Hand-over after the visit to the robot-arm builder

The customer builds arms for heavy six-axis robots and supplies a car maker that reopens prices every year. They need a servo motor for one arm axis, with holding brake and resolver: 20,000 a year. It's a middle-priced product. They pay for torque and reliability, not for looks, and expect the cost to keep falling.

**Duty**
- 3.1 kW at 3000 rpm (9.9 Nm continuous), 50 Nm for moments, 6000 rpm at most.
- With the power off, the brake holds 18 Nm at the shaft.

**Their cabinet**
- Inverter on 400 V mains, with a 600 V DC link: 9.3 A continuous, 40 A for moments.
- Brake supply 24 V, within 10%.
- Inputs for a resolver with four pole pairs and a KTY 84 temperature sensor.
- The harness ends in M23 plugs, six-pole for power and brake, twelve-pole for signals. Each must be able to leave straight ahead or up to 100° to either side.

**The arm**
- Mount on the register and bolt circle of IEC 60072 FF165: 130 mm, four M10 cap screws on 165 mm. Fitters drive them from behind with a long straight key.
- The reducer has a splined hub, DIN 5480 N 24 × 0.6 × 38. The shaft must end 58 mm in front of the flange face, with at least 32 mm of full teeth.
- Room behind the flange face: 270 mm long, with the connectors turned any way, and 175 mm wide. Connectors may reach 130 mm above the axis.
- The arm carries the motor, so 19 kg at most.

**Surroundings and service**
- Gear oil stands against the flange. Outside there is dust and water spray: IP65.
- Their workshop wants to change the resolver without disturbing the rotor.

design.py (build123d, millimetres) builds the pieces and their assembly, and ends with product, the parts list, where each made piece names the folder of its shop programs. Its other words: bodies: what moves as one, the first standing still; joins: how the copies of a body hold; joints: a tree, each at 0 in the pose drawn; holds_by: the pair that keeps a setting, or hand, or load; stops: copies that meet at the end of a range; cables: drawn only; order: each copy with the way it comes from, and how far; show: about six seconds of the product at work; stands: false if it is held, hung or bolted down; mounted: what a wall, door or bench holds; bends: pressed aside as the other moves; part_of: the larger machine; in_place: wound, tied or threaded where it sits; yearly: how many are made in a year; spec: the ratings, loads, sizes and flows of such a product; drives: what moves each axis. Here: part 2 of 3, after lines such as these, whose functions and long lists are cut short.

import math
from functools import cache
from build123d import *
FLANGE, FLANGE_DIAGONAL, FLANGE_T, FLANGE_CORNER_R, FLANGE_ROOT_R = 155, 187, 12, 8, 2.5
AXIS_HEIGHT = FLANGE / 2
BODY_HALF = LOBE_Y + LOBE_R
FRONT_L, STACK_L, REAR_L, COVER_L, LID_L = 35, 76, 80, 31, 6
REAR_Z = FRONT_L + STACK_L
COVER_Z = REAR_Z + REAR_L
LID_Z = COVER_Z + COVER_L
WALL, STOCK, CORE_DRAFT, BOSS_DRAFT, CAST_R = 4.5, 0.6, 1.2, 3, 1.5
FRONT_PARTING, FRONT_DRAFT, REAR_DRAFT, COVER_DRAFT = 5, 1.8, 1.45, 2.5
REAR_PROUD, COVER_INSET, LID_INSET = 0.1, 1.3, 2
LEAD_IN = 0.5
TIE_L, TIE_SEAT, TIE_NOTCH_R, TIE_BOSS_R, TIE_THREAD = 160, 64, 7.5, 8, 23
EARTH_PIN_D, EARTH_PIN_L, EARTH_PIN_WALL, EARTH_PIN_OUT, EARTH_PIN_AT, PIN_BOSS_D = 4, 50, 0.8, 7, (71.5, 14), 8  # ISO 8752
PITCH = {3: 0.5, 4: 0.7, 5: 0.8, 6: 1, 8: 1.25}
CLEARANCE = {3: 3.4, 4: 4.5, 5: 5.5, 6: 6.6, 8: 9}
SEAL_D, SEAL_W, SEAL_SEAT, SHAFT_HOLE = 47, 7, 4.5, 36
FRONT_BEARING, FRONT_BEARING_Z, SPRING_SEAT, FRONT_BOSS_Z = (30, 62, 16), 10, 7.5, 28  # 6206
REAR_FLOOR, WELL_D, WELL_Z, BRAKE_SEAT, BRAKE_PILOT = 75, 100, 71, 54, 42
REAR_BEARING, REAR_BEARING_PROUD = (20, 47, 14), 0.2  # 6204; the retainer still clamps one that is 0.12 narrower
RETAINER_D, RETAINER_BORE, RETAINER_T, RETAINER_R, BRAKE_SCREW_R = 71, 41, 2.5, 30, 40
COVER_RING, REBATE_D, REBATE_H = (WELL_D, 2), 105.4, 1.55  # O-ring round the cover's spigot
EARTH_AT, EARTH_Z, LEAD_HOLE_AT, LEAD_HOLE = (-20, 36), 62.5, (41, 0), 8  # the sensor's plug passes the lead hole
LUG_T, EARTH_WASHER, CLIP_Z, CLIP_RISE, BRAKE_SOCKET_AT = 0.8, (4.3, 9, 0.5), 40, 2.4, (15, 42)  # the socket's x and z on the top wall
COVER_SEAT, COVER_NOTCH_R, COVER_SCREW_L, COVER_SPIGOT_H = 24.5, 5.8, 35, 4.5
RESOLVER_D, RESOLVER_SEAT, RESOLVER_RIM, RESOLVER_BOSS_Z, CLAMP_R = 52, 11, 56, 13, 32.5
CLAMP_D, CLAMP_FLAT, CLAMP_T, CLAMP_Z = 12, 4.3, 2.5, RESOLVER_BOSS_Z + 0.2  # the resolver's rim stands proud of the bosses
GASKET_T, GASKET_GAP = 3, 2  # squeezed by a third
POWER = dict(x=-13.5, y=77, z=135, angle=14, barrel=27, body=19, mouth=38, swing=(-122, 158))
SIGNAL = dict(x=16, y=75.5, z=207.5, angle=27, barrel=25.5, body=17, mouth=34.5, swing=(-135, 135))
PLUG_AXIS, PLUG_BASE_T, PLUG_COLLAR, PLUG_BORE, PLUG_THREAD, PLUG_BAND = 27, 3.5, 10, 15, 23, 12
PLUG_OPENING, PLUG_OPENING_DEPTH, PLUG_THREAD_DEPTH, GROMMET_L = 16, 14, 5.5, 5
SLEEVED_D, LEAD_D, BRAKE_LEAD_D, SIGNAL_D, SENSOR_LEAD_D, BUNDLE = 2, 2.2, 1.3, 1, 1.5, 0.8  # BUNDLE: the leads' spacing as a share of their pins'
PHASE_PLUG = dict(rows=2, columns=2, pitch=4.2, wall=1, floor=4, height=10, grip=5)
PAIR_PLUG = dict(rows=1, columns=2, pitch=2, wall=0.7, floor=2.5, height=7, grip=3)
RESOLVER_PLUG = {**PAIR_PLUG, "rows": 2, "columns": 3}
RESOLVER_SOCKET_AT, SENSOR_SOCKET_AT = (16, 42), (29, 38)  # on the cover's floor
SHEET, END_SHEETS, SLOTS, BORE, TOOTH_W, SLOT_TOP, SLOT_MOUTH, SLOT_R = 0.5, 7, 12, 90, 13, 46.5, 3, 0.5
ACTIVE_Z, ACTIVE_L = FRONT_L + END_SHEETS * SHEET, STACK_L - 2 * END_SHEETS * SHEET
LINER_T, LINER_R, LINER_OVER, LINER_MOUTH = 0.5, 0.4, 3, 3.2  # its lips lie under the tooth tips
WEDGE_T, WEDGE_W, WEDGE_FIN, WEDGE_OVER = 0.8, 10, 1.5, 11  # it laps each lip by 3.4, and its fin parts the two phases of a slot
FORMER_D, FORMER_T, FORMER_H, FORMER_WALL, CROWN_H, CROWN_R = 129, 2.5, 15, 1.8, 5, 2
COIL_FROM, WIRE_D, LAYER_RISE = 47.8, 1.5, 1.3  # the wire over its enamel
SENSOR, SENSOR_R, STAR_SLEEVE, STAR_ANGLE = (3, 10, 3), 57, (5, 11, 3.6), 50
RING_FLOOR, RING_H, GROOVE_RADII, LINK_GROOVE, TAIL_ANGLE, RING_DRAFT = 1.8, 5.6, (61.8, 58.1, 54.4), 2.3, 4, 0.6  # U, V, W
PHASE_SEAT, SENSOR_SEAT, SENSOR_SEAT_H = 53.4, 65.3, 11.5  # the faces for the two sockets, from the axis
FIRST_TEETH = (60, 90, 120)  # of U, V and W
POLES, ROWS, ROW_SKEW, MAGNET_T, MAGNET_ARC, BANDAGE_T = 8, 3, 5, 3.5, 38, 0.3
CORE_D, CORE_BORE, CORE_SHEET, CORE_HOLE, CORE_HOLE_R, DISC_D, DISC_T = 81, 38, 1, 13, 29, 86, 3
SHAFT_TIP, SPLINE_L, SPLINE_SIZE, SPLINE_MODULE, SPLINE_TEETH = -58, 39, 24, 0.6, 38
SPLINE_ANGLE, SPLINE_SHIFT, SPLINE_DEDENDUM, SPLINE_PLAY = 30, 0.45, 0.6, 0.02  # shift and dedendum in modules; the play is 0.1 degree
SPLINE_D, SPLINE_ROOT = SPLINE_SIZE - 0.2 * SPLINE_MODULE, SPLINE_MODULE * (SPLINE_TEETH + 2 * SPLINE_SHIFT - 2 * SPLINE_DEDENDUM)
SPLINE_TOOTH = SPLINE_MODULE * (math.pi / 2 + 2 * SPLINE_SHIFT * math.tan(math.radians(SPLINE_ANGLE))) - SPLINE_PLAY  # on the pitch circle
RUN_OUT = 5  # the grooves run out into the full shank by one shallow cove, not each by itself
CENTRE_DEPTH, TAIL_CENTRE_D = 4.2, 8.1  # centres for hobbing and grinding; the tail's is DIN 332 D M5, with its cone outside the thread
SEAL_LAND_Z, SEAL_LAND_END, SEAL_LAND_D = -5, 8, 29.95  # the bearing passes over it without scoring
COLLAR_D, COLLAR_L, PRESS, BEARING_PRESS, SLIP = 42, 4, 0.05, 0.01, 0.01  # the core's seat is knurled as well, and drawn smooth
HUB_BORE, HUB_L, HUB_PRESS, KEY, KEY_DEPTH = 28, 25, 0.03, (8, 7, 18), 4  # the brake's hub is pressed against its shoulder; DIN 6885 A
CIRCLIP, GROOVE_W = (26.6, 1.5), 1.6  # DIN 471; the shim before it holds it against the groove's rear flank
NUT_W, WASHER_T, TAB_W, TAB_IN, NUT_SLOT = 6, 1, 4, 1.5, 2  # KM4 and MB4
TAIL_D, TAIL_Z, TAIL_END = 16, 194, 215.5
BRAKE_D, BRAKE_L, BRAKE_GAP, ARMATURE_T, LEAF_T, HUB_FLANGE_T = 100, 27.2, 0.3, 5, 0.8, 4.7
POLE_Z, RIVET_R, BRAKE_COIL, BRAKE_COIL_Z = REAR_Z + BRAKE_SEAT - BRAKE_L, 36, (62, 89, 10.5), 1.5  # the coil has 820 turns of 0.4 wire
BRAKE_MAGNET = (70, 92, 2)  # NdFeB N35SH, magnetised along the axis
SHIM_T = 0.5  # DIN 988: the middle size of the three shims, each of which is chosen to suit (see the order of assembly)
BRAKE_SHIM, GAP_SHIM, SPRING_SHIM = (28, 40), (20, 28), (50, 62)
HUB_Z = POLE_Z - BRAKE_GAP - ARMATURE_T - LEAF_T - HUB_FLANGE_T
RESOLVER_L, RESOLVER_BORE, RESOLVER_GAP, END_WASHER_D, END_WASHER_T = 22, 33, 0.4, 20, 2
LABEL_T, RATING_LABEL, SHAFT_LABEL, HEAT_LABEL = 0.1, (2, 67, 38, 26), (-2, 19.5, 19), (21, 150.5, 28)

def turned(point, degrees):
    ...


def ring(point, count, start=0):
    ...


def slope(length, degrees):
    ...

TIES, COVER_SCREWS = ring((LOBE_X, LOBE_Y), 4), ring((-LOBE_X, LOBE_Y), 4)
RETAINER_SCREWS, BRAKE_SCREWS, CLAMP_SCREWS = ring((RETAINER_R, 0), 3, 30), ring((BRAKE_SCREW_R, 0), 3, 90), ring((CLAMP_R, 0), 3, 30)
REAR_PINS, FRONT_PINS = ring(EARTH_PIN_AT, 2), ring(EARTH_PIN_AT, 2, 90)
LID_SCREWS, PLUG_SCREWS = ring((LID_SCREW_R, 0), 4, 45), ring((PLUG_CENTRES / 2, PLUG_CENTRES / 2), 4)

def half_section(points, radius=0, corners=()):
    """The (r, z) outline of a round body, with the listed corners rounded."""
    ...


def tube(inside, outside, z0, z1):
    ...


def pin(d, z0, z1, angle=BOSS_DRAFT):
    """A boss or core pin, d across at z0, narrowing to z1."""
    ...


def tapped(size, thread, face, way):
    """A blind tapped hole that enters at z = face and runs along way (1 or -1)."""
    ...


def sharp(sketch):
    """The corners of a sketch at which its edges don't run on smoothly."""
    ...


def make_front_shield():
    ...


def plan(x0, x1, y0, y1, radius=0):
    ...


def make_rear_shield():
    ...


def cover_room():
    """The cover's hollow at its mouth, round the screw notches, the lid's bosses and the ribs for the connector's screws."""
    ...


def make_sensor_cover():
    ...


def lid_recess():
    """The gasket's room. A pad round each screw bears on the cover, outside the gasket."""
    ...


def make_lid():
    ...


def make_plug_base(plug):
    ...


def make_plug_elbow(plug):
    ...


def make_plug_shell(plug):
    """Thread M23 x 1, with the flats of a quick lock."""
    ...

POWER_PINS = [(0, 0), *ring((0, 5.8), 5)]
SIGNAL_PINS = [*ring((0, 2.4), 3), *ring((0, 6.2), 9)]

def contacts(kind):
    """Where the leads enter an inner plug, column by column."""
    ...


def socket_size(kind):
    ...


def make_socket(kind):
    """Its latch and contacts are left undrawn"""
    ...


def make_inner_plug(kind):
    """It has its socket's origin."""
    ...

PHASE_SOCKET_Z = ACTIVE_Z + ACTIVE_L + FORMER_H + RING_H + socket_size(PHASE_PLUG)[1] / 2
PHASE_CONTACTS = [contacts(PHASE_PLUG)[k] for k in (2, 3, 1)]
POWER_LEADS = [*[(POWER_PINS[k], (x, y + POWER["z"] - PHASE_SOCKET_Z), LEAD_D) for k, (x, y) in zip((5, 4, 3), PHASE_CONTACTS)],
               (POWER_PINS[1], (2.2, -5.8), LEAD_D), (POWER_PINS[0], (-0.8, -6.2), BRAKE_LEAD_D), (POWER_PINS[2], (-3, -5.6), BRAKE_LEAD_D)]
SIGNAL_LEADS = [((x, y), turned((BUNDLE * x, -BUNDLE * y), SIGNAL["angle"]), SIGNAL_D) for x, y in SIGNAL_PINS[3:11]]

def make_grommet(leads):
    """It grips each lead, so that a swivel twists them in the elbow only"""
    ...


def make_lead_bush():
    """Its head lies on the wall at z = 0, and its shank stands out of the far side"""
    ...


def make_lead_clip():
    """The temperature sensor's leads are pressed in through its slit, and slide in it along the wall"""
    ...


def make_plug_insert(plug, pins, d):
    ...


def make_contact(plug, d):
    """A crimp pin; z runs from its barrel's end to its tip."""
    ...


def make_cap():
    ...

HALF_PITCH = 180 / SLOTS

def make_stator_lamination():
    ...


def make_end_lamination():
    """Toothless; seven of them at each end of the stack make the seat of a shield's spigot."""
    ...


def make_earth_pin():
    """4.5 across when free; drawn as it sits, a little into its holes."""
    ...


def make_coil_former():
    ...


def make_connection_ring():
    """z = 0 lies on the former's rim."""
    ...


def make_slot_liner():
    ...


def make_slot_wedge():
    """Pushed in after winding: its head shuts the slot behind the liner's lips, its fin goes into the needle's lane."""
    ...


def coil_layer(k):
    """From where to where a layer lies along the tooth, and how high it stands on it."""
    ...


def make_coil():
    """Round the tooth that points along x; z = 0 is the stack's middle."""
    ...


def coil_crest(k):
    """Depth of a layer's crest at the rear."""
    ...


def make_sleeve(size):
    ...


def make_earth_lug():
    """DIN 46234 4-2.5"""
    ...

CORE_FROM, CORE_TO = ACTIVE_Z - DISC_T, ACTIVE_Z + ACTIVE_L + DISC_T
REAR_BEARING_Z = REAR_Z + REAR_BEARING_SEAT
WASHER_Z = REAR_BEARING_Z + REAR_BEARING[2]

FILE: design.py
BEARING_SHOULDER, CIRCLIP_Z, KEY_Z = REAR_BEARING_Z - SHIM_T, HUB_Z + HUB_L + SHIM_T, HUB_Z + HUB_L / 2
GROOVE_Z, SPLINE_END = CIRCLIP_Z + CIRCLIP[1] - GROOVE_W, SHAFT_TIP + SPLINE_L
TAB_SLOT = (WASHER_Z - 2.5, TAIL_Z + 3, 2)  # from, to, depth
RELIEF_D, RELIEF_Z, TAIL_THREAD = 18.4, WASHER_Z - 0.3 - GROOVE_W, 14  # the relief ends under the bearing, so that the tab washer is centred on the thread
GROUND_SEATS = [(SEAL_LAND_D, SEAL_LAND_Z, SEAL_LAND_END), (FRONT_BEARING[0] + BEARING_PRESS, SEAL_LAND_END, FRONT_BEARING_Z + FRONT_BEARING[2]), (HUB_BORE + HUB_PRESS, HUB_Z, CIRCLIP_Z + 5),
                (REAR_BEARING[0] + BEARING_PRESS, BEARING_SHOULDER, RELIEF_Z + GROOVE_W), (TAIL_D - SLIP, TAIL_Z, TAIL_END)]  # diameter, from, to


def nose_profile(tips=SPLINE_D):
    """(diameter, z) of the spline, whose teeth are tips across, and of its run-out."""
    chamfer_d, over = SPLINE_ROOT - 1, (tips - SPLINE_ROOT) / 2
    return [(chamfer_d, SHAFT_TIP), (tips, SHAFT_TIP + (tips - chamfer_d) / 2 / slope(1, 30)), (tips, SPLINE_END - over / slope(1, 28)), (SPLINE_ROOT - 0.1, SPLINE_END),
            (SPLINE_ROOT - 0.1, SPLINE_END + RUN_OUT / 2), (SPLINE_D, SPLINE_END + RUN_OUT)]


def shaft_profile(stock=0.0):
    """(diameter, z) from the shank to the tail; stock lies on the ground seats."""
    land, front, hub, rear, tail = [size + 2 * stock for size, _, _ in GROUND_SEATS]
    shoulder, core, nut = FRONT_BEARING_Z + FRONT_BEARING[2], CORE_BORE + PRESS, REAR_BEARING[0]
    return [(SPLINE_D, SEAL_LAND_Z - 3), (SEAL_LAND_D - 2, SEAL_LAND_Z), (land, SEAL_LAND_Z + 2.5),
            (land, SEAL_LAND_END), (front, SEAL_LAND_END + 1), (front, shoulder), (36, shoulder), (36, CORE_FROM - COLLAR_L), (COLLAR_D, CORE_FROM - COLLAR_L), (COLLAR_D, CORE_FROM),
            (core, CORE_FROM), (core, CORE_TO + 1), (core - 1, CORE_TO + 3), (34, CORE_TO + 3), (34, HUB_Z), (hub, HUB_Z), (hub, CIRCLIP_Z + 4), (HUB_BORE - 1, CIRCLIP_Z + 5),
            (26, CIRCLIP_Z + 5), (26, BEARING_SHOULDER), (rear, BEARING_SHOULDER), (rear, RELIEF_Z), (nut, RELIEF_Z + GROOVE_W), (nut, TAIL_Z - 0.8), (nut - 1.6, TAIL_Z),
            (tail, TAIL_Z), (tail, TAIL_END - LEAD_IN), (TAIL_D - 1, TAIL_END)]


def tooth_angle(r, thickness=SPLINE_TOOTH, degrees=SPLINE_ANGLE):
    """Half the angle, in radians, that an involute tooth takes up at r; thickness and pressure angle hold on the pitch circle."""
    pitch, angle = SPLINE_MODULE * SPLINE_TEETH / 2, math.radians(degrees)
    pressure = math.acos(pitch * math.cos(angle) / r)
    return thickness / 2 / pitch + math.tan(angle) - angle - math.tan(pressure) + pressure


def spline_gap():
    """One gap between two involute teeth, on the x axis."""
    root, tip = SPLINE_ROOT / 2, SPLINE_D / 2 + 0.1

    def side(r, way):
        return turned((r, 0), way * math.degrees(math.pi / SPLINE_TEETH - tooth_angle(r)))

    with BuildSketch() as gap:
        with BuildLine():
            for way in (-1, 1):
                ThreePointArc(side(root, way), side((root + tip) / 2, way), side(tip, way))
            for r in (root, tip):
                Line(side(r, -1), side(r, 1))
        make_face()
    return gap.sketch


def make_shaft():
    with BuildPart() as shaft:
        revolve(half_section([(0, SHAFT_TIP + CENTRE_DEPTH), (slope(CENTRE_DEPTH, 30), SHAFT_TIP), *[(d / 2, z) for d, z in (*nose_profile(), *shaft_profile())],
                              (TAIL_CENTRE_D / 2, TAIL_END), (0, TAIL_END - slope(TAIL_CENTRE_D / 2, 60))]), Axis.Z)
        revolve(tube(CIRCLIP[0], COLLAR_D, GROOVE_Z, GROOVE_Z + GROOVE_W), Axis.Z, mode=Mode.SUBTRACT)
        revolve(tube(RELIEF_D, COLLAR_D, RELIEF_Z, RELIEF_Z + GROOVE_W), Axis.Z, mode=Mode.SUBTRACT)
        with BuildSketch(Plane.XY.offset(SHAFT_TIP)):
            with PolarLocations(0, SPLINE_TEETH):
                add(spline_gap())
        extrude(amount=SPLINE_L, mode=Mode.SUBTRACT)
        with BuildSketch(Plane.XZ.offset(KEY_DEPTH - HUB_BORE / 2)):
            with Locations((0, KEY_Z)):
                SlotOverall(KEY[2], KEY[0], rotation=90)
        extrude(amount=-KEY[1], mode=Mode.SUBTRACT)
        with BuildSketch(Plane.XZ.offset(TAB_SLOT[2] - REAR_BEARING[0] / 2)):
            with Locations((0, (TAB_SLOT[0] + TAB_SLOT[1]) / 2)):
                SlotOverall(TAB_SLOT[1] - TAB_SLOT[0], TAB_W, rotation=90)
        extrude(amount=-3, mode=Mode.SUBTRACT)
        add(tapped(5, TAIL_THREAD, TAIL_END, -1), mode=Mode.SUBTRACT)
    return shaft.part


@cache
def make_rotor_lamination():
    with BuildPart() as sheet:
        with BuildSketch():
            Circle(CORE_D / 2)
            Circle(CORE_BORE / 2, mode=Mode.SUBTRACT)
            with PolarLocations(CORE_HOLE_R, POLES):
                Circle(CORE_HOLE / 2, mode=Mode.SUBTRACT)
        extrude(amount=CORE_SHEET)
    return sheet.part


def make_ring(inside, outside, thickness):
    with BuildPart() as plain:
        revolve(tube(inside, outside, 0, thickness), Axis.Z)
    return plain.part


def make_shim(size):
    return make_ring(size[0] + 0.1, size[1] - 0.25, SHIM_T)


@cache
def make_balance_disc():
    return make_ring(CORE_BORE, DISC_D, DISC_T)


MAGNET_L, ROTOR_D = ACTIVE_L / ROWS, CORE_D + 2 * MAGNET_T


def make_magnet():
    with BuildPart() as magnet:
        revolve(Rot(0, 0, -MAGNET_ARC / 2) * tube(CORE_D + 0.04, ROTOR_D, 0.05, MAGNET_L - 0.05), Axis.Z, MAGNET_ARC)
    return magnet.part


def make_key():
    with BuildPart() as key:
        with BuildSketch(Plane.XZ):
            SlotOverall(KEY[2], KEY[0], rotation=90)
        extrude(amount=-KEY[1])
    return key.part


def make_circlip():
    with BuildPart() as clip:
        with BuildSketch():
            with Locations((0, 0.6)):
                Circle(CIRCLIP[0] / 2 + 2.6)
            with Locations((3.2, -15.8), (-3.2, -15.8)):
                Circle(2.4)
                Circle(1, mode=Mode.SUBTRACT)
            Circle(CIRCLIP[0] / 2, mode=Mode.SUBTRACT)
            Rectangle(2, HUB_BORE, align=(Align.CENTER, Align.MAX), mode=Mode.SUBTRACT)
        extrude(amount=CIRCLIP[1])
    return clip.part


def make_tab_washer():
    r = REAR_BEARING[0] / 2
    with BuildPart() as washer:
        with BuildSketch():
            Circle(13)
            with PolarLocations(14, 11, 90):
                Rectangle(5, 3.8)
            Circle(r + 0.05, mode=Mode.SUBTRACT)
            with Locations((0, r)):
                Rectangle(TAB_W - 0.1, 2 * TAB_IN)
        extrude(amount=WASHER_T)
        # The tab that is bent down to the floor of the nut's slot, once the nut is tight
        floor = 16 - NUT_SLOT + 0.1
        with BuildSketch():
            add(plan(-2.5, 2.5, floor + WASHER_T, 17))
        extrude(amount=WASHER_T, mode=Mode.SUBTRACT)
        with BuildSketch(Plane.XY.offset(WASHER_T)):
            add(plan(-1.9, 1.9, floor, floor + WASHER_T))
        extrude(amount=3)
    return washer.part


def make_bearing_nut():
    with BuildPart() as nut:
        revolve(half_section([(REAR_BEARING[0] / 2, 0), (13, 0), (16, 1.7), (16, NUT_W), (REAR_BEARING[0] / 2, NUT_W)]), Axis.Z)
        with PolarLocations(16, 4):
            Box(2 * NUT_SLOT, TAB_W, 2 * NUT_W, mode=Mode.SUBTRACT)
    return nut.part


# ---------------------------------------------------------------- bearings and seals

def races(bearing):
    """Radius of the ball track, of a ball, and of the inner and the outer ring's shoulder."""
    track, ball = (bearing[0] + bearing[1]) / 4, 0.15 * (bearing[1] - bearing[0])
    return track, ball, track - 0.62 * ball, track + 0.62 * ball


def raceway(bearing, play):
    with BuildSketch(Plane.XZ) as groove:
        with Locations((races(bearing)[0], bearing[2] / 2)):
            Circle(races(bearing)[1] + play)
    return groove.sketch


def make_inner_ring(bearing):
    track, ball, inside, _ = races(bearing)
    width = bearing[2]
    with BuildPart() as inner:
        revolve(tube(bearing[0], 2 * inside, 0, width), Axis.Z)
        chamfer(inner.edges().filter_by(GeomType.CIRCLE).sort_by(SortBy.RADIUS)[:2], 0.5)
        revolve(raceway(bearing, -0.15), Axis.Z, mode=Mode.SUBTRACT)
        revolve(tube(2 * track - 2, 2 * track + 2, width / 2 - 0.8, width / 2 + 0.8), Axis.Z)
        with Locations(*[(x, y, width / 2) for x, y in ring((track, 0), 9, 10)]):
            Sphere(ball)
    return inner.part


def make_outer_ring(bearing):
    """With its two steel shields, which don't touch the inner ring."""
    _, _, inside, outside = races(bearing)
    width = bearing[2]
    with BuildPart() as outer:
        revolve(tube(2 * outside, bearing[1], 0, width), Axis.Z)
        chamfer(outer.edges().filter_by(GeomType.CIRCLE).sort_by(SortBy.RADIUS)[-2:], 0.5)
        revolve(raceway(bearing, 0.04), Axis.Z, mode=Mode.SUBTRACT)
        for z in (0.6, width - 1.6):
            revolve(tube(2 * inside + 0.2, 2 * outside, z, z + 1), Axis.Z)
    return outer.part


def make_wave_spring():
    """Four waves, 4.3 high when free: 170 N in its room of 2, which its shim holds to 0.3 (148 to 192 N). Drawn 0.2 higher than that room"""
    height, strip, steps = FRONT_BEARING_Z - SPRING_SEAT - SHIM_T + 0.2, 0.6, 48

    def section(k):
        z = (height - strip) * (1 - math.cos(8 * math.pi * k / steps)) / 2
        return Rot(0, 0, 360 * k / steps) * tube(52, 61, z, z + strip)

    with BuildPart() as wave:
        loft([section(k) for k in range(steps // 4 + 1)])
    with BuildPart() as spring:
        with PolarLocations(0, 4):
            add(wave.part)
    return spring.part


def make_shaft_seal():
    """DIN 3760 A 30 x 47 x 7; the lip faces the gear oil."""
    r, out = SEAL_LAND_D / 2, SEAL_D / 2 + 0.1
    with BuildPart() as seal:
        revolve(half_section([(out, 0), (out, SEAL_W - 0.6), (out - 0.4, SEAL_W), (r + 1.5, SEAL_W), (r + 1.2, 4.5), (r - 0.15, 2), (r + 1, 0.8), (r + 3, 0.8), (r + 3.2, 2.6),
                              (r + 2.6, 3.4), (r + 3, SEAL_W - 1.8), (out - 1.8, SEAL_W - 1.8), (out - 1.8, 0)]), Axis.Z)
    return seal.part


def make_o_ring(bore, cord):
    with BuildPart() as o_ring:
        Torus((bore + cord) / 2, cord / 2)
    return o_ring.part


def make_bearing_retainer():
    with BuildPart() as retainer:
        with BuildSketch():
            Circle(RETAINER_D / 2)
            Circle(RETAINER_BORE / 2, mode=Mode.SUBTRACT)
            with Locations(*RETAINER_SCREWS):
                Circle(CLEARANCE[4] / 2, mode=Mode.SUBTRACT)
        extrude(amount=RETAINER_T)
    return retainer.part


def make_lid_gasket():
    with BuildSketch() as inside:
        add(cover_room())
        offset(amount=-0.8)
    with BuildPart() as gasket:
        with BuildSketch():
            add(lid_recess())
            offset(amount=-0.2)
            add(inside.sketch, mode=Mode.SUBTRACT)
        extrude(amount=GASKET_T)
    return gasket.part


# ---------------------------------------------------------------- brake (z = 0 at the pole faces) and resolver

def make_inner_pole():
    with BuildPart() as pole:
        pilot = BRAKE_PILOT / 2 - 0.02
        revolve(half_section([(22.5, 0), (30, 0), (30, 18.5), (BRAKE_D / 2, 18.5), (BRAKE_D / 2, BRAKE_L), (pilot, BRAKE_L), (pilot, BRAKE_L + 1.5), (pilot - LEAD_IN, BRAKE_L + 2),
                              (18.5, BRAKE_L + 2), (18.5, 20), (22.5, 20)]), Axis.Z)
        with Locations(*BRAKE_SCREWS):
            add(pin(5, 18.5, BRAKE_L, 0), mode=Mode.SUBTRACT)
    return pole.part


BRAKE_LEADS = ((13, 8.5), (17, 8.5))  # x, z of their holes


def make_outer_pole():
    with BuildPart() as pole:
        revolve(half_section([(46, 0), (BRAKE_D / 2, 0), (BRAKE_D / 2, 16.5), (31, 16.5), (31, 13), (46, 13)]), Axis.Z)
        with BuildSketch(Plane.XZ):
            with Locations(*BRAKE_LEADS):
                Circle(1.2)
        extrude(amount=-BRAKE_D, mode=Mode.SUBTRACT)
    return pole.part


def make_brake_bobbin():
    r, out, front, back = BRAKE_COIL[0] / 2, BRAKE_COIL[1] / 2 + 0.5, BRAKE_COIL_Z, BRAKE_COIL_Z + BRAKE_COIL[2]
    with BuildPart() as bobbin:
        revolve(half_section([(30, 0.5), (out, 0.5), (out, front), (r, front), (r, back), (out, back), (out, 13), (30, 13)]), Axis.Z)
    return bobbin.part


def riveted(part, start, face, way):
    """Three rivets stand on the face and hold the leaf; the other three's heads have holes."""
    with BuildPart() as plate:
        add(part)
        with Locations(*ring((RIVET_R, 0), 3, start + 60)):
            add(pin(9, -20, 20, 0), mode=Mode.SUBTRACT)
        with Locations(*ring((RIVET_R, 0), 3, start)):
            add(pin(4, face, face + way * LEAF_T, 0))
            add(pin(7.5, face + way * LEAF_T, face + way * (LEAF_T + 2), 20))
    return plate.part


def make_brake_hub():
    with BuildPart() as hub:
        revolve(half_section([(HUB_BORE / 2, LEAD_IN), (HUB_BORE / 2 + LEAD_IN, 0), (43, 0), (43, HUB_FLANGE_T), (21, HUB_FLANGE_T), (21, HUB_L), (HUB_BORE / 2, HUB_L)]), Axis.Z)
        with BuildSketch():
            Rectangle(KEY[0], HUB_BORE / 2 + 3.3, align=(Align.CENTER, Align.MIN))
        extrude(amount=HUB_L, mode=Mode.SUBTRACT)
    return riveted(hub.part, 90, HUB_FLANGE_T, 1)


def make_brake_leaf():
    """Drawn flat, as it sits. When free it is waved 0.3 toward the hub at the armature's rivets, so that it holds the armature back"""
    with BuildPart() as leaf:
        revolve(tube(58, 86, 0, LEAF_T), Axis.Z)
        with Locations(*ring((RIVET_R, 0), 6, 30)):
            add(pin(4, 0, LEAF_T, 0), mode=Mode.SUBTRACT)
    return leaf.part


def make_armature():
    return riveted(make_ring(42.2, BRAKE_D, ARMATURE_T), 30, 0, -1)


RESOLVER_RIM_Z = COVER_Z + RESOLVER_SEAT - TAIL_Z


def make_resolver_stator():
    r, bore, rim, top = RESOLVER_D / 2 - 0.015, RESOLVER_BORE / 2, RESOLVER_RIM / 2, RESOLVER_RIM_Z + CLAMP_Z - RESOLVER_SEAT
    with BuildPart() as stator:
        revolve(half_section([(r - 2, 0), (r, 0), (r, RESOLVER_RIM_Z), (rim, RESOLVER_RIM_Z), (rim, top), (r, top), (r, RESOLVER_L), (r - 2, RESOLVER_L), (r - 2, 17), (bore, 17), (bore, 5), (r - 2, 5)]), Axis.Z)
    return stator.part


def make_resolver_winding():
    with BuildPart() as winding:
        revolve(half_section([(17.5, 0), (23.5, 0), (23.5, 4.5), (17.5, 4.5)], 2, (2, 3)), Axis.Z)
    return winding.part


def make_resolver_rotor():
    r, hub = RESOLVER_BORE / 2 - RESOLVER_GAP, TAIL_D / 2
    with BuildPart() as rotor:
        revolve(half_section([(hub, 0), (11, 0), (11, 1.5), (r - 1.5, 1.5), (r - 1.5, 5), (r, 5), (r, 17), (r - 1.5, 17), (r - 1.5, 20.5), (11, 20.5), (11, RESOLVER_L), (hub, RESOLVER_L)]), Axis.Z)
    return rotor.part


def make_end_washer():
    return make_ring(CLEARANCE[5], END_WASHER_D, END_WASHER_T)


def make_resolver_clamp():
    """Turned with its flat inward, it lets the resolver pass."""
    with BuildPart() as clamp:
        with BuildSketch() as plate:
            Circle(CLAMP_D / 2)
            add(plan(CLAMP_FLAT, CLAMP_D, -CLAMP_D, CLAMP_D), mode=Mode.SUBTRACT)
            fillet(sharp(plate), 1)
            Circle(CLEARANCE[3] / 2, mode=Mode.SUBTRACT)
        extrude(amount=CLAMP_T)
    return clamp.part


# ---------------------------------------------------------------- labels, left blank, and screws

def make_rating_label():
    with BuildPart() as label:
        with BuildSketch():
            RectangleRounded(*RATING_LABEL[2:], 1.2)
        extrude(amount=LABEL_T)
    return label.part


def make_shaft_label():
    with BuildPart() as label:
        with BuildSketch():
            Circle(SHAFT_LABEL[2] / 2)
        extrude(amount=LABEL_T)
    return label.part


def make_heat_label():
    with BuildPart() as label:
        with BuildSketch() as triangle:
            RegularPolygon(HEAT_LABEL[2] / math.sqrt(3), 3, rotation=90)
            fillet(triangle.vertices(), 1.5)
        extrude(amount=LABEL_T)
    return label.part


def make_sunk_screw(length):
    """ISO 10642 M4"""
    with BuildPart() as screw:
        revolve(half_section([(0, -length), (1.6, -length), (2, 0.4 - length), (2, -2.48), (4.48, 0), (0, 0)]), Axis.Z)
        with BuildSketch():
            RegularPolygon(1.25, 6, major_radius=False)
        extrude(amount=-1.76, mode=Mode.SUBTRACT)
    return screw.part


@cache
def make_cap_screw(d, length):
    """ISO 4762"""
    head, key = {3: (5.5, 2.5), 4: (7, 3), 5: (8.5, 4), 6: (10, 5), 8: (13, 6)}[d]
    tip = min(0.12 * d, 0.6)
    with BuildPart() as screw:
        revolve(half_section([(0, -length), (d / 2 - tip, -length), (d / 2, tip - length), (d / 2, 0), (head / 2, 0), (head / 2, 0.9 * d), (head / 2 - 0.1 * d, d), (0, d)]), Axis.Z)
        with BuildSketch(Plane.XY.offset(d)):
            RegularPolygon(key / 2, 6, major_radius=False)
        extrude(amount=-0.55 * d, mode=Mode.SUBTRACT)
    return screw.part


MOTOR = Pos(0, 0, AXIS_HEIGHT) * Rot(90, 0, 0)


def at(z, point=(0, 0), turn=0, flip=False):
    """A place in the motor: z behind the flange face, turned about its own axis, and end for end if flipped."""
    return MOTOR * Pos(*point, z) * Rot(0, 0, turn) * Rot(180 * flip, 0, 0)


def on_pad(plug, swivel=False):
    return Pos(plug["x"], -plug["z"], AXIS_HEIGHT + plug["y"]) * Rot(0, 0, plug["angle"] * swivel)


def on_top(label, start, height, angle):
    """A label's place on a top flat that has the height at start and falls by angle to the rear."""
    x, z = label[:2]
    return Pos(x, -z, AXIS_HEIGHT + height - slope(z - start, angle)) * Rot(angle, 0, 0)


def pin_place(plug, point):
    return on_pad(plug, True) * Pos(point[0], plug["body"] - 3, PLUG_AXIS + point[1]) * Rot(-90, 0, 0)


def on_wall(turn, across, z):
    """A place on the inside of the rear shield's top wall, or of the wall so far round from it: y to the rear, z toward the axis."""
    return at(REAR_Z + z, turn=turn) * Pos(across, BODY_HALF - WALL - slope(z + STOCK, CORE_DRAFT), 0) * Rot(90 + CORE_DRAFT, 0, 0)


SHEETS, CORE_SHEETS = round(ACTIVE_L / SHEET), round(ACTIVE_L / CORE_SHEET)
END_SHEET_Z = [start + k * SHEET for start in (FRONT_L, ACTIVE_Z + ACTIVE_L) for k in range(END_SHEETS)]
TOOTH_ANGLES = [2 * HALF_PITCH * k for k in range(SLOTS)]
MAGNET_PLACES = [(ACTIVE_Z + row * MAGNET_L, 360 * k / POLES + ROW_SKEW * (row - 1)) for row in range(ROWS) for k in range(POLES)]
FORMER_TOP, MIDDLE = ACTIVE_Z + ACTIVE_L + FORMER_H, ACTIVE_Z + ACTIVE_L / 2
LUG_ANGLE, PLUG_RING = 10, (18, 1.5)
CLIP, STAR = on_wall(-90, 0, CLIP_Z), at(FORMER_TOP + RING_H, turned((GROOVE_RADII[1], 0), STAR_ANGLE), STAR_ANGLE)
PHASE_SOCKET = at(PHASE_SOCKET_Z, (POWER["x"], PHASE_SEAT - 0.05)) * Rot(-90, 0, 0)
PAIR_HALF = socket_size(PAIR_PLUG)[1] / 2
RING_SOCKET = at(FORMER_TOP, (SENSOR_SEAT, 0), 90) * Rot(-RING_DRAFT, 0, 0) * Pos(0, -PAIR_HALF, SENSOR_SEAT_H - PAIR_PLUG["height"])
BRAKE_SOCKET = on_wall(0, *BRAKE_SOCKET_AT) * Pos(0, 0, PAIR_HALF) * Rot(90, 0, 0)
COVER_SOCKET, RESOLVER_SOCKET = at(COVER_Z + WALL, SENSOR_SOCKET_AT), at(COVER_Z + WALL, RESOLVER_SOCKET_AT)

if __name__ == "__main__":
    front_inner, front_outer = make_inner_ring(FRONT_BEARING), make_outer_ring(FRONT_BEARING)
    rear_inner, rear_outer = make_inner_ring(REAR_BEARING), make_outer_ring(REAR_BEARING)
    magnet, clamp, lid_screw, winding = make_magnet(), make_resolver_clamp(), make_sunk_screw(12), make_resolver_winding()
    power_pin, signal_pin, plug_ring = make_contact(POWER, 2), make_contact(SIGNAL, 1), make_o_ring(*PLUG_RING)
    bush, earth_pin = make_lead_bush(), make_earth_pin()
    pair_socket, pair_plug = make_socket(PAIR_PLUG), make_inner_plug(PAIR_PLUG)
    assembly = Compound(children=[
        at(0) * make_front_shield(),  # Front shield-1
        at(REAR_Z) * make_rear_shield(),  # Rear shield-1
        at(COVER_Z) * make_sensor_cover(),  # Sensor cover-1
        at(LID_Z) * make_lid(),  # Lid-1
        at(LID_Z + (GASKET_GAP - GASKET_T) / 2) * make_lid_gasket(),  # Lid gasket-1
        at(COVER_Z - REBATE_H / 2) * make_o_ring(*COVER_RING),  # Cover O-ring-1
        *[at(REAR_Z + TIE_SEAT, p) * make_cap_screw(8, TIE_L) for p in TIES],  # Tie screw
        *[at(COVER_Z + COVER_SEAT, p) * make_cap_screw(6, COVER_SCREW_L) for p in COVER_SCREWS],  # Cover screw

        *[at(LID_Z + LID_L, p) * lid_screw for p in LID_SCREWS],  # Lid screw
        *[at(z) * make_end_lamination() for z in END_SHEET_Z],  # End lamination
        *[at(ACTIVE_Z + k * SHEET) * make_stator_lamination() for k in range(SHEETS)],  # Stator lamination
        *[at(REAR_Z + EARTH_PIN_OUT - EARTH_PIN_L, p) * earth_pin for p in REAR_PINS],  # Earth pin
        *[at(FRONT_L - EARTH_PIN_OUT, p) * earth_pin for p in FRONT_PINS],  # Earth pin
        at(ACTIVE_Z, flip=True) * make_coil_former(),  # Coil former-1
        at(ACTIVE_Z + ACTIVE_L) * make_coil_former(),  # Coil former-2
        *[at(ACTIVE_Z - LINER_OVER, turn=a + HALF_PITCH) * make_slot_liner() for a in TOOTH_ANGLES],  # Slot liner
        *[at(ACTIVE_Z - WEDGE_OVER, turn=a + HALF_PITCH) * make_slot_wedge() for a in TOOTH_ANGLES],  # Slot wedge
        *[at(MIDDLE, turn=a) * make_coil() for a in TOOTH_ANGLES],  # Coil
        at(coil_crest(4), (SENSOR_R, 0), 90) * make_sleeve(SENSOR),  # Temperature sensor-1
        at(FORMER_TOP) * make_connection_ring(),  # Connection ring-1
        STAR * make_sleeve(STAR_SLEEVE),  # Star point-1
        PHASE_SOCKET * make_socket(PHASE_PLUG),  # Phase socket-1
        PHASE_SOCKET * make_inner_plug(PHASE_PLUG),  # Phase plug-1
        *[place * pair_socket for place in (RING_SOCKET, COVER_SOCKET)],  # Sensor socket
        *[place * pair_plug for place in (RING_SOCKET, COVER_SOCKET)],  # Sensor plug
        BRAKE_SOCKET * pair_socket,  # Brake socket-1
        BRAKE_SOCKET * pair_plug,  # Brake plug-1
        RESOLVER_SOCKET * make_socket(RESOLVER_PLUG),  # Resolver socket-1
        RESOLVER_SOCKET * make_inner_plug(RESOLVER_PLUG),  # Resolver plug-1
        at(REAR_Z + EARTH_Z, EARTH_AT, LUG_ANGLE, True) * make_earth_lug(),  # Earth lug-1
        at(REAR_Z + EARTH_Z - LUG_T, EARTH_AT, flip=True) * make_ring(*EARTH_WASHER),  # Earth washer-1
        at(REAR_Z + EARTH_Z - LUG_T - EARTH_WASHER[2], EARTH_AT, flip=True) * make_cap_screw(4, 8),  # Earth screw-1
        at(0) * make_shaft(),  # Shaft-1
        *[at(z) * make_balance_disc() for z in (CORE_FROM, CORE_TO - DISC_T)],  # Balance disc
        *[at(ACTIVE_Z + k * CORE_SHEET) * make_rotor_lamination() for k in range(CORE_SHEETS)],  # Rotor lamination
        *[at(z, turn=a) * magnet for z, a in MAGNET_PLACES],  # Magnet
        at(ACTIVE_Z) * make_ring(ROTOR_D + 0.04, ROTOR_D + 2 * BANDAGE_T, ACTIVE_L),  # Bandage-1
        at(FRONT_BEARING_Z) * front_inner,  # Front bearing inner ring-1
        at(FRONT_BEARING_Z) * front_outer,  # Front bearing outer ring-1
        at(SPRING_SEAT) * make_shim(SPRING_SHIM),  # Spring shim-1
        at(SPRING_SEAT + SHIM_T - 0.1) * make_wave_spring(),  # Wave spring-1
        at(SEAL_SEAT - SEAL_W) * make_shaft_seal(),  # Shaft seal-1
        at(REAR_BEARING_Z) * rear_inner,  # Rear bearing inner ring-1
        at(REAR_BEARING_Z) * rear_outer,  # Rear bearing outer ring-1
        at(WASHER_Z) * make_bearing_retainer(),  # Bearing retainer-1
        *[at(WASHER_Z + RETAINER_T, p) * make_cap_screw(4, 10) for p in RETAINER_SCREWS],  # Retainer screw
        at(WASHER_Z) * make_tab_washer(),  # Tab washer-1
        at(WASHER_Z + WASHER_T) * make_bearing_nut(),  # Bearing nut-1
        at(KEY_Z, (0, HUB_BORE / 2 - KEY_DEPTH)) * make_key(),  # Key-1
        at(HUB_Z + HUB_L) * make_shim(BRAKE_SHIM),  # Brake shim-1
        at(BEARING_SHOULDER) * make_shim(GAP_SHIM),  # Gap shim-1
        at(CIRCLIP_Z) * make_circlip(),  # Circlip-1
        at(HUB_Z) * make_brake_hub(),  # Brake hub-1
        at(HUB_Z + HUB_FLANGE_T) * make_brake_leaf(),  # Brake leaf spring-1
        at(POLE_Z - BRAKE_GAP - ARMATURE_T) * make_armature(),  # Brake armature-1
        at(POLE_Z) * make_inner_pole(),  # Brake inner pole-1
        at(POLE_Z) * make_outer_pole(),  # Brake outer pole-1
        at(POLE_Z + 16.5) * make_ring(*BRAKE_MAGNET),  # Brake magnet-1
        at(POLE_Z) * make_brake_bobbin(),  # Brake bobbin-1
        at(POLE_Z + BRAKE_COIL_Z) * make_ring(*BRAKE_COIL),  # Brake coil-1
        *[at(REAR_Z + WELL_Z, p) * make_cap_screw(5, 25) for p in BRAKE_SCREWS],  # Brake screw
        at(TAIL_Z) * make_resolver_stator(),  # Resolver stator-1
        at(TAIL_Z + 5, flip=True) * winding,  # Resolver winding-1
        at(TAIL_Z + 17) * winding,  # Resolver winding-2
        at(TAIL_Z) * make_resolver_rotor(),  # Resolver rotor-1
        at(TAIL_Z + RESOLVER_L) * make_end_washer(),  # End washer-1
        at(TAIL_Z + RESOLVER_L + END_WASHER_T) * make_cap_screw(5, 12),  # End screw-1
        *[at(COVER_Z + CLAMP_Z, p, 30 + 120 * k) * clamp for k, p in enumerate(CLAMP_SCREWS)],  # Resolver clamp
        *[at(COVER_Z + CLAMP_Z + CLAMP_T, p) * make_cap_screw(3, 8) for p in CLAMP_SCREWS],  # Clamp screw
        on_pad(POWER) * make_plug_base(POWER),  # Power base-1
        on_pad(POWER, True) * make_plug_elbow(POWER),  # Power elbow-1
        on_pad(POWER, True) * make_plug_shell(POWER),  # Power shell-1
        on_pad(POWER, True) * make_plug_insert(POWER, POWER_PINS, 2),  # Power insert-1
        *[pin_place(POWER, p) * power_pin for p in POWER_PINS],  # Power pin
        on_pad(SIGNAL) * make_plug_base(SIGNAL),  # Signal base-1
        on_pad(SIGNAL, True) * make_plug_elbow(SIGNAL),  # Signal elbow-1
        on_pad(SIGNAL, True) * make_plug_shell(SIGNAL),  # Signal shell-1
        on_pad(SIGNAL, True) * make_plug_insert(SIGNAL, SIGNAL_PINS, 1),  # Signal insert-1
        *[pin_place(SIGNAL, p) * signal_pin for p in SIGNAL_PINS],  # Signal pin
        on_pad(SIGNAL, True) * make_cap(),  # Cap-1
        on_pad(POWER) * make_grommet(POWER_LEADS),  # Power grommet-1
        on_pad(SIGNAL) * make_grommet(SIGNAL_LEADS),  # Signal grommet-1
        *[at(z, LEAD_HOLE_AT) * bush for z in (REAR_Z + WELL_Z, COVER_Z + WALL)],  # Sensor lead grommet
        CLIP * make_lead_clip(),  # Lead clip-1
        *[on_pad(plug) * Pos(0, 0, 0.575) * plug_ring for plug in (POWER, SIGNAL)],  # Connector O-ring
        *[on_pad(plug) * Pos(x, y, PLUG_BASE_T) * make_cap_screw(3, 8) for plug in (POWER, SIGNAL) for x, y in PLUG_SCREWS],  # Connector screw
        on_top(RATING_LABEL, 0, BODY_HALF, 0) * make_rating_label(),  # Rating label-1
        on_top(SHAFT_LABEL, FRONT_PARTING, FLANGE / 2, FRONT_DRAFT) * make_shaft_label(),  # Shaft label-1
        on_top(HEAT_LABEL, REAR_Z - STOCK, BODY_HALF + REAR_PROUD, REAR_DRAFT) * make_heat_label(),  # Heat label-1
    ])


# ---------------------------------------------------------------- wiring

LINK_Z = FORMER_TOP + RING_FLOOR + WIRE_D / 2 + 0.05


def spot(x, y, z):
    """A point of the motor's axes in the room."""
    return (MOTOR * Pos(x, y, z)).position


def polar(r, degrees, z):
    return spot(*turned((r, 0), degrees), z)


def cable(d, finish, corners, swivel=None):
    """A lead through the corners, each rounded to 3.3 d; with swivel, it starts in that elbow."""
    through = [("frame", corners[0], (corners[1] - corners[0]).normalized())]
    for a, b, c in zip(corners, corners[1:], corners[2:]):
        into, out = (b - a).normalized(), (c - b).normalized()
        lead = slope(3.3 * d, into.get_angle(out) / 2)
        through += [("frame", b - into * lead, into), ("frame", b + out * lead, out)] if lead > 1 else [("frame", b, (into + out).normalized())]
    through.append(("frame", corners[-1], (corners[-1] - corners[-2]).normalized()))
    return {"d": d, "finish": finish, "through": [[swivel if swivel and k < 3 else body, [round(v, 2) for v in p], [round(v, 3) for v in way]] for k, (body, p, way) in enumerate(through)]}


def local(place, *point):
    return (place * Pos(*point)).position


def from_pin(plug, lead, down_to):
    """From a contact round the elbow and down through the grommet, to that height over the axis."""
    point, hole, _ = lead
    return [pin_place(plug, point).position, *[local(on_pad(plug), *hole, z) for z in (PLUG_AXIS + point[1], 0, -GROMMET_L, down_to - plug["y"])]]


def plug_back(place, kind, contact, out=0.0):
    """Where a lead leaves an inner plug, or so far behind it."""
    return local(place, *contact, kind["height"] + kind["grip"] + out)


def coil_tail(phase, degrees):
    """Where a coil's end leaves it for the groove of its phase."""
    r = min(GROOVE_RADII[phase], coil_layer(3)[1])
    return polar(r, degrees, coil_crest(4 if coil_layer(4)[0] < r < coil_layer(4)[1] else 3))


def in_groove(phase, first, last, z=LINK_Z):
    """Up from a coil's end through the ring's window, and along its groove."""
    steps = max(round((last - first) / 10), 2)
    return [coil_tail(phase, first), *[polar(GROOVE_RADII[phase], first + (last - first) * k / steps, z) for k in range(steps + 1)]]


PHASE_COLOURS = ("black rubber", "brown rubber", "grey rubber")
LUG = at(REAR_Z + EARTH_Z, EARTH_AT, LUG_ANGLE, True)


def power_wiring():
    """Connector to phase plug; socket to the first coils, in sleeves; links and star point; earth."""
    leads = [cable(LEAD_D, colour, from_pin(POWER, lead, plug_back(PHASE_SOCKET, PHASE_PLUG, (0, 0)).Z - AXIS_HEIGHT), "power elbow") for lead, colour in zip(POWER_LEADS, PHASE_COLOURS)]
    side, starts = socket_size(PHASE_PLUG)[0] / 2, [first - TAIL_ANGLE for first in FIRST_TEETH]
    tags = [local(PHASE_SOCKET, math.copysign(side, x), y, PHASE_PLUG["floor"] / 2) for x, y in PHASE_CONTACTS]
    ways = [[*in_groove(0, starts[0], 75, LINK_Z + WIRE_D), polar(GROOVE_RADII[0], 84, -tags[0].Y)], *[[coil_tail(k, starts[k]), polar(GROOVE_RADII[k], starts[k], -tags[k].Y)] for k in (1, 2)]]
    leads += [cable(SLEEVED_D, colour, [tag, *way[::-1]]) for colour, tag, way in zip(PHASE_COLOURS, tags, ways)]
    for phase, first in enumerate(FIRST_TEETH):
        for tooth in range(first, first + 270, 90):
            leads.append(cable(WIRE_D, "copper", [*in_groove(phase, tooth + TAIL_ANGLE, tooth + 90 - TAIL_ANGLE), coil_tail(phase, tooth + 90 - TAIL_ANGLE)]))
        last, over = first - 90 + TAIL_ANGLE, FORMER_TOP + RING_H + STAR_SLEEVE[2] / 2
        way = in_groove(phase, last, 24) if last < 24 else [coil_tail(phase, last)]
        leads.append(cable(WIRE_D, "copper", [*way, polar(GROOVE_RADII[phase], 34, over), local(STAR, 1.5 - 1.5 * phase, -STAR_SLEEVE[1] / 2, STAR_SLEEVE[2] / 2)]))
    return [*leads, cable(LEAD_D, "green rubber", [*from_pin(POWER, POWER_LEADS[3], 55), spot(-17, 57, POLE_Z + BRAKE_L - 2), local(LUG, 0, -20, 2), local(LUG, 0, -12, 2)], "power elbow")]


def brake_wiring():
    """Connector to the socket on the shield's wall, and its plug to the brake's coil."""
    leads = []
    for k, (lead, contact, (x, z), colour) in enumerate(zip(POWER_LEADS[4:], contacts(PAIR_PLUG), BRAKE_LEADS, ("red rubber", "blue rubber"))):
        behind, before, low = local(BRAKE_SOCKET, *contact, -5 - 2 * k), plug_back(BRAKE_SOCKET, PAIR_PLUG, contact, 6), 59.5
        leads.append(cable(BRAKE_LEAD_D, colour, [*from_pin(POWER, lead, low), spot(POWER["x"] + lead[1][0], low, -behind.Y), spot(behind.X, low, -behind.Y), behind, local(BRAKE_SOCKET, *contact, 0)], "power elbow"))
        leads.append(cable(BRAKE_LEAD_D, colour, [plug_back(BRAKE_SOCKET, PAIR_PLUG, contact), before, spot(x, 56, -before.Y), spot(x, 56, POLE_Z + z), spot(x, math.sqrt(BRAKE_COIL[1] ** 2 / 4 - x * x), POLE_Z + z)]))
    return leads


def to_socket(lead, place, kind, x):
    """From the signal connector to the side of a socket on the cover's floor."""
    side = socket_size(kind)[1] / 2
    return [*from_pin(SIGNAL, lead, 65), local(place, x, side + 5, kind["floor"] / 2), local(place, x, side, kind["floor"] / 2)]


def signal_wiring():
    """Connector to the two sockets in the cover; resolver to its plug; the sensor's lead from plug to plug, with its spare loop; sensor to the socket on the ring."""
    leads, by_x = [], sorted(SIGNAL_LEADS, key=lambda lead: lead[1][0])
    for k, (lead, contact) in enumerate(zip(by_x, contacts(RESOLVER_PLUG))):
        colour, angle, plug = ("red rubber", "black rubber", "yellow rubber")[k // 2], 90 - 8 * k, plug_back(RESOLVER_SOCKET, RESOLVER_PLUG, contact)
        behind = TAIL_Z + RESOLVER_L + 4 + 1.5 * (k % 2)
        leads.append(cable(SIGNAL_D, colour, to_socket(lead, RESOLVER_SOCKET, RESOLVER_PLUG, 1.3 * (k - 2.5)), "signal elbow"))
        leads.append(cable(SIGNAL_D, colour, [plug, Vector(plug.X, -behind, plug.Z), polar(20.5, angle, behind), polar(20.5, angle, TAIL_Z + RESOLVER_L - 0.5)]))
    for lead, contact in zip(by_x[6:], contacts(PAIR_PLUG)):
        side = math.copysign(SENSOR_LEAD_D / 2 + 0.05, contact[0])
        x, loop, inward, level = LEAD_HOLE_AT[0], COVER_Z + 22 + side, POLE_Z + BRAKE_L + 6, coil_crest(4) + SENSOR[2] / 2
        end, tag = plug_back(COVER_SOCKET, PAIR_PLUG, contact), local(RING_SOCKET, side, 0, 0)
        leads.append(cable(SIGNAL_D, "white rubber", to_socket(lead, COVER_SOCKET, PAIR_PLUG, contact[0]), "signal elbow"))
        leads.append(cable(SENSOR_LEAD_D, "white rubber", [plug_back(RING_SOCKET, PAIR_PLUG, contact), *[local(CLIP, -side, along, CLIP_RISE) for along in (-6, 6, inward - REAR_Z - CLIP_Z)], spot(x, side, inward),
                                                           *[spot(*p, loop) for p in ((x, side), (44, -26), (58, -26), (56, 14))], Vector(end.X, -loop, end.Z), end]))
        leads.append(cable(SENSOR_LEAD_D, "white rubber", [tag, spot(tag.X, side, level), spot(SENSOR_R + SENSOR[1] / 2, side, level)]))
    return leads


# ---------------------------------------------------------------- product

def copies(name, count, first=1):
    return [f"{name}-{k}" for k in range(first, count + 1)]


def put(names, way, travel):
    return {"put": [names] if isinstance(names, str) else names, "from": way, "travel": travel}


def radial(degrees):
    x, y = turned((1, 0), degrees)
    return [x, 0, y]


def swivel(name, plug):
    return {"name": f"{name.lower()} swivel", "type": "hinge", "on": "frame", "moves": f"{name.lower()} elbow", "at": list(on_pad(plug).position), "axis": UP,
            "range": [limit - plug["angle"] for limit in plug["swing"]], "holds_by": [f"{name} base-1", f"{name} elbow-1"]}


def made(folder, material, finish):
    return {"folder": folder, "material": material, "finish": finish}


def bought(name, material, finish, grams, **more):
    return {"bought": name, "material": material, "finish": finish, "grams": grams, **more}


FROM_FRONT, FROM_REAR, UP, PAINT = [0, 1, 0], [0, -1, 0], [0, 0, 1], "#484c53 paint"
STACK = [*copies("End lamination", END_SHEETS), *copies("Stator lamination", SHEETS), *copies("End lamination", 2 * END_SHEETS, END_SHEETS + 1)]
CORE = ["Balance disc-1", *copies("Rotor lamination", CORE_SHEETS), "Balance disc-2"]
COILS, LINERS, WEDGES, MAGNETS = copies("Coil", SLOTS), copies("Slot liner", SLOTS), copies("Slot wedge", SLOTS), copies("Magnet", POLES * ROWS)
POWER_ELBOW = ["Power elbow-1", "Power shell-1", "Power insert-1", *copies("Power pin", len(POWER_PINS))]
SIGNAL_ELBOW = ["Signal elbow-1", "Signal shell-1", "Signal insert-1", *copies("Signal pin", len(SIGNAL_PINS))]
BRAKE_BODY, BRAKE_DISC = "permanent-magnet brake body 24 V 0.9 A 22 Nm", "brake armature with hub and leaf spring, 22 Nm"
POWER_PLUG, SIGNAL_PLUG = "M23 angled swivel power connector, 6 pins, 630 V 28 A", "M23 angled swivel signal connector, 12 pins"
PHASE_PAIR, SENSOR_PAIR = "keyed latching plug and socket, 3 poles, pitch 4.2, 630 V 20 A", "keyed latching plug and socket, 2 poles, pitch 2, 1 A"
BRAKE_PAIR, RESOLVER_PAIR = "keyed latching plug and socket, 2 poles, pitch 2, 3 A", "keyed latching plug and socket, 6 poles, pitch 2, 1 A"
PINNED = round((EARTH_PIN_L - EARTH_PIN_OUT) / SHEET) - 2  # the sheets in which an earth pin bites
RESOLVER = "frameless resolver size 21, 4 pole pairs"
BEARING_FRONT, BEARING_REAR = "ball bearing 6206-2Z C3, high-temperature grease", "ball bearing 6204-2Z C3, high-temperature grease"

product = {
    "name": "Robot-axis servo motor, 3.1 kW, with brake and resolver",
    "yearly": 20000,
    "pieces": {
        "Front shield": made("front_shield", "aluminium A380", PAINT),
        "Rear shield": made("rear_shield", "aluminium A380", PAINT),
        "Sensor cover": made("sensor_cover", "aluminium A380", PAINT),
        "Lid": made("lid", "aluminium A380", PAINT),
        "Lid gasket": made("lid_gasket", "foam", "black rubber"),  # closed-cell silicone sponge
        # The stack is painted with the finished motor. Its strip is fully annealed, and comes insulated with bonding varnish
        "Stator lamination": made("stator_lamination", "electrical steel M400-50A", PAINT),
        "End lamination": made("end_lamination", "electrical steel M400-50A", PAINT),
        "Rotor lamination": made("rotor_lamination", "steel DC01", "steel"),
        "Coil former": made("coil_former", "PPS-GF40", "#d8cfa8 plastic"),
        "Connection ring": made("connection_ring", "PPS-GF40", "#d8cfa8 plastic"),
        "Slot liner": made("slot_liner", "PET", "#ece6d2 plastic"),
        "Slot wedge": made("slot_wedge", "PET", "#ece6d2 plastic"),
        "Shaft": made("shaft", "alloy steel 42CrMo4", "steel"),
        "Balance disc": made("balance_disc", "aluminium 5052-H32", "aluminium"),
        "Bearing retainer": made("bearing_retainer", "structural steel S355", "zinc steel"),
        "Resolver clamp": made("resolver_clamp", "structural steel S355", "zinc steel"),
        "End washer": made("end_washer", "steel DC01", "zinc steel"),
        "Rating label": made("rating_label", "PET", "#e6ecee plastic"),
        "Shaft label": made("shaft_label", "PET", "#e0302a plastic"),
        "Heat label": made("heat_label", "PET", "#f2d20a plastic"),
        # Only the wire is bought: each coil is wound on its tooth, and is drawn as one solid
        "Coil": bought("enamelled copper winding wire 1.4 mm, class 180, 31 turns", "copper", "copper", 87),
        "Temperature sensor": bought("temperature sensor KTY 84-130, double-sleeved with its leads, reinforced insulation 4 kV", "PET", "white plastic", 0.2),
        "Star point": bought("insulated parallel crimp sleeve 6 mm2", "copper", "yellow plastic", 2),
        "Earth pin": bought("slotted spring pin ISO 8752 4 x 50, plain", "spring steel", "steel", 3),
        "Phase socket": bought(PHASE_PAIR, "PPS-GF40", "black plastic", 2),
        "Phase plug": bought(PHASE_PAIR, "PPS-GF40", "black plastic", 2),
        "Sensor socket": bought(SENSOR_PAIR, "PPS-GF40", "white plastic", 0.3),
        "Sensor plug": bought(SENSOR_PAIR, "PPS-GF40", "white plastic", 0.3),
        "Brake socket": bought(BRAKE_PAIR, "PPS-GF40", "red plastic", 0.3),
        "Brake plug": bought(BRAKE_PAIR, "PPS-GF40", "red plastic", 0.3),
        "Resolver socket": bought(RESOLVER_PAIR, "PPS-GF40", "white plastic", 0.6),
        "Resolver plug": bought(RESOLVER_PAIR, "PPS-GF40", "white plastic", 0.6),
        "Earth lug": bought("ring cable lug DIN 46234 4-2.5", "copper", "tin", 1),
        # The magnets are magnetised on the rotor, north and south in turn; the rotor is then balanced by drilling its discs, which are drawn plain
        "Magnet": bought("NdFeB arc magnet N38UH, R44 x R40.5 x 23", "steel", "nickel", 17),
        "Bandage": bought("glass fibre banding tape with epoxy", "phenolic laminate", "#b9b27c plastic", 10),
        "Front bearing inner ring": bought(BEARING_FRONT, "steel", "steel", 98),
        "Front bearing outer ring": bought(BEARING_FRONT, "steel", "steel", 102),
        "Rear bearing inner ring": bought(BEARING_REAR, "steel", "steel", 49),
        "Rear bearing outer ring": bought(BEARING_REAR, "steel", "steel", 57),
        "Wave spring": bought("wave spring washer 52 x 61 x 0.6 for a 62 bearing, 4.3 free", "spring steel", "blackened steel", 4, flexible=True),
        "Shaft seal": bought("radial shaft seal DIN 3760 A 30 x 47 x 7 FKM", "rubber FKM", "brown rubber", 12),
        "Tab washer": bought("tab washer DIN 5406 MB4", "steel", "steel", 4),
        "Bearing nut": bought("slotted nut DIN 981 KM4", "steel", "steel", 19, threads=[{"male": False, "d": REAR_BEARING[0], "pitch": 1, "from": [0, 0, 0], "to": [0, 0, NUT_W]}]),
        "Key": bought("parallel key DIN 6885 A 8 x 7 x 18", "steel", "steel", 7),
        "Circlip": bought("circlip DIN 471 28 x 1.5", "spring steel", "blackened steel", 3, flexible=True),
        "Brake shim": bought("shim ring DIN 988 28 x 40 x 0.5", "steel", "steel", 2.5),
        "Gap shim": bought("shim ring DIN 988 20 x 28 x 0.5", "steel", "steel", 1.2),
        "Spring shim": bought("shim ring DIN 988 50 x 62 x 0.5", "steel", "steel", 4),
        "Brake hub": bought(BRAKE_DISC, "steel", "steel", 300),
        "Brake leaf spring": bought(BRAKE_DISC, "spring steel", "blackened steel", 19, flexible=True),
        "Brake armature": bought(BRAKE_DISC, "steel", "steel", 248),
        "Brake inner pole": bought(BRAKE_BODY, "steel", "zinc steel", 630, threads=[{"male": False, "d": 5, "pitch": PITCH[5], "from": [x, y, BRAKE_L], "to": [x, y, 18.5]} for x, y in BRAKE_SCREWS]),
        "Brake outer pole": bought(BRAKE_BODY, "steel", "zinc steel", 255),
        "Brake magnet": bought(BRAKE_BODY, "steel", "nickel", 42),
        "Brake bobbin": bought(BRAKE_BODY, "PA6-GF30 V0", "black plastic", 12),
        "Brake coil": bought(BRAKE_BODY, "copper", "copper", 220),
        "Resolver stator": bought(RESOLVER, "steel", "steel", 135),
        "Resolver winding": bought(RESOLVER, "copper", "copper", 15),
        "Resolver rotor": bought(RESOLVER, "steel", "steel", 75),
        "Power base": bought(POWER_PLUG, "zinc", PAINT, 15),
        "Power elbow": bought(POWER_PLUG, "zinc", PAINT, 80),
        "Power shell": bought(POWER_PLUG, "zinc", "nickel", 10),
        "Power insert": bought(POWER_PLUG, "PA6-GF30 V0", "#e2482c plastic", 4),
        "Power pin": bought(POWER_PLUG, "brass", "brass", 0.7),
        "Signal base": bought(SIGNAL_PLUG, "zinc", PAINT, 13),
        "Signal elbow": bought(SIGNAL_PLUG, "zinc", PAINT, 68),
        "Signal shell": bought(SIGNAL_PLUG, "zinc", "nickel", 9),
        "Signal insert": bought(SIGNAL_PLUG, "PA6-GF30 V0", "black plastic", 4),
        "Signal pin": bought(SIGNAL_PLUG, "brass", "brass", 0.25),
        "Cap": bought("push-on dust cap for an M23 connector", "LDPE", "#3f4349 plastic", 4),
        "Power grommet": bought("multi-hole cable grommet 16 x 5, six leads", "silicone", "black rubber", 1),
        "Signal grommet": bought("multi-hole cable grommet 16 x 5, eight leads", "silicone", "black rubber", 1.1),
        "Sensor lead grommet": bought("slit cable grommet 3.6 x 8 x 6, with head", "silicone", "black rubber", 0.4),
        "Lead clip": bought("adhesive cable clip 10 x 8, heat-stabilised", "PA6", "black plastic", 0.2),
        "Cover O-ring": {"bought": "ORING 100x2"},
        "Connector O-ring": {"bought": "ORING 18x1.5"},
        "Tie screw": {"bought": "ISO4762 M8x160", "finish": PAINT},
        "Cover screw": {"bought": "ISO4762 M6x35", "finish": PAINT},
        "Lid screw": {"bought": "ISO10642 M4x12", "finish": PAINT},
        "Connector screw": {"bought": "ISO4762 M3x8", "finish": PAINT},
        "Earth washer": {"bought": "DIN137 M4"},
        "Earth screw": {"bought": "ISO4762 M4x8"},
        "Retainer screw": {"bought": "ISO4762 M4x10"},
        "Brake screw": {"bought": "ISO4762 M5x25"},
        "End screw": {"bought": "ISO4762 M5x12"},
        "Clamp screw": {"bought": "ISO4762 M3x8"},
    },
    "bodies": {
        "frame": ["Front shield-1"],
        "rotor": ["Shaft-1", *CORE, *MAGNETS, "Bandage-1", "Front bearing inner ring-1", "Rear bearing inner ring-1", "Tab washer-1", "Bearing nut-1", "Key-1", "Circlip-1", "Brake shim-1", "Gap shim-1",
                  "Brake hub-1", "Brake leaf spring-1", "Resolver rotor-1", "End washer-1", "End screw-1"],
        "armature": ["Brake armature-1"],
        "power elbow": POWER_ELBOW,
        "signal elbow": [*SIGNAL_ELBOW, "Cap-1"],
    },
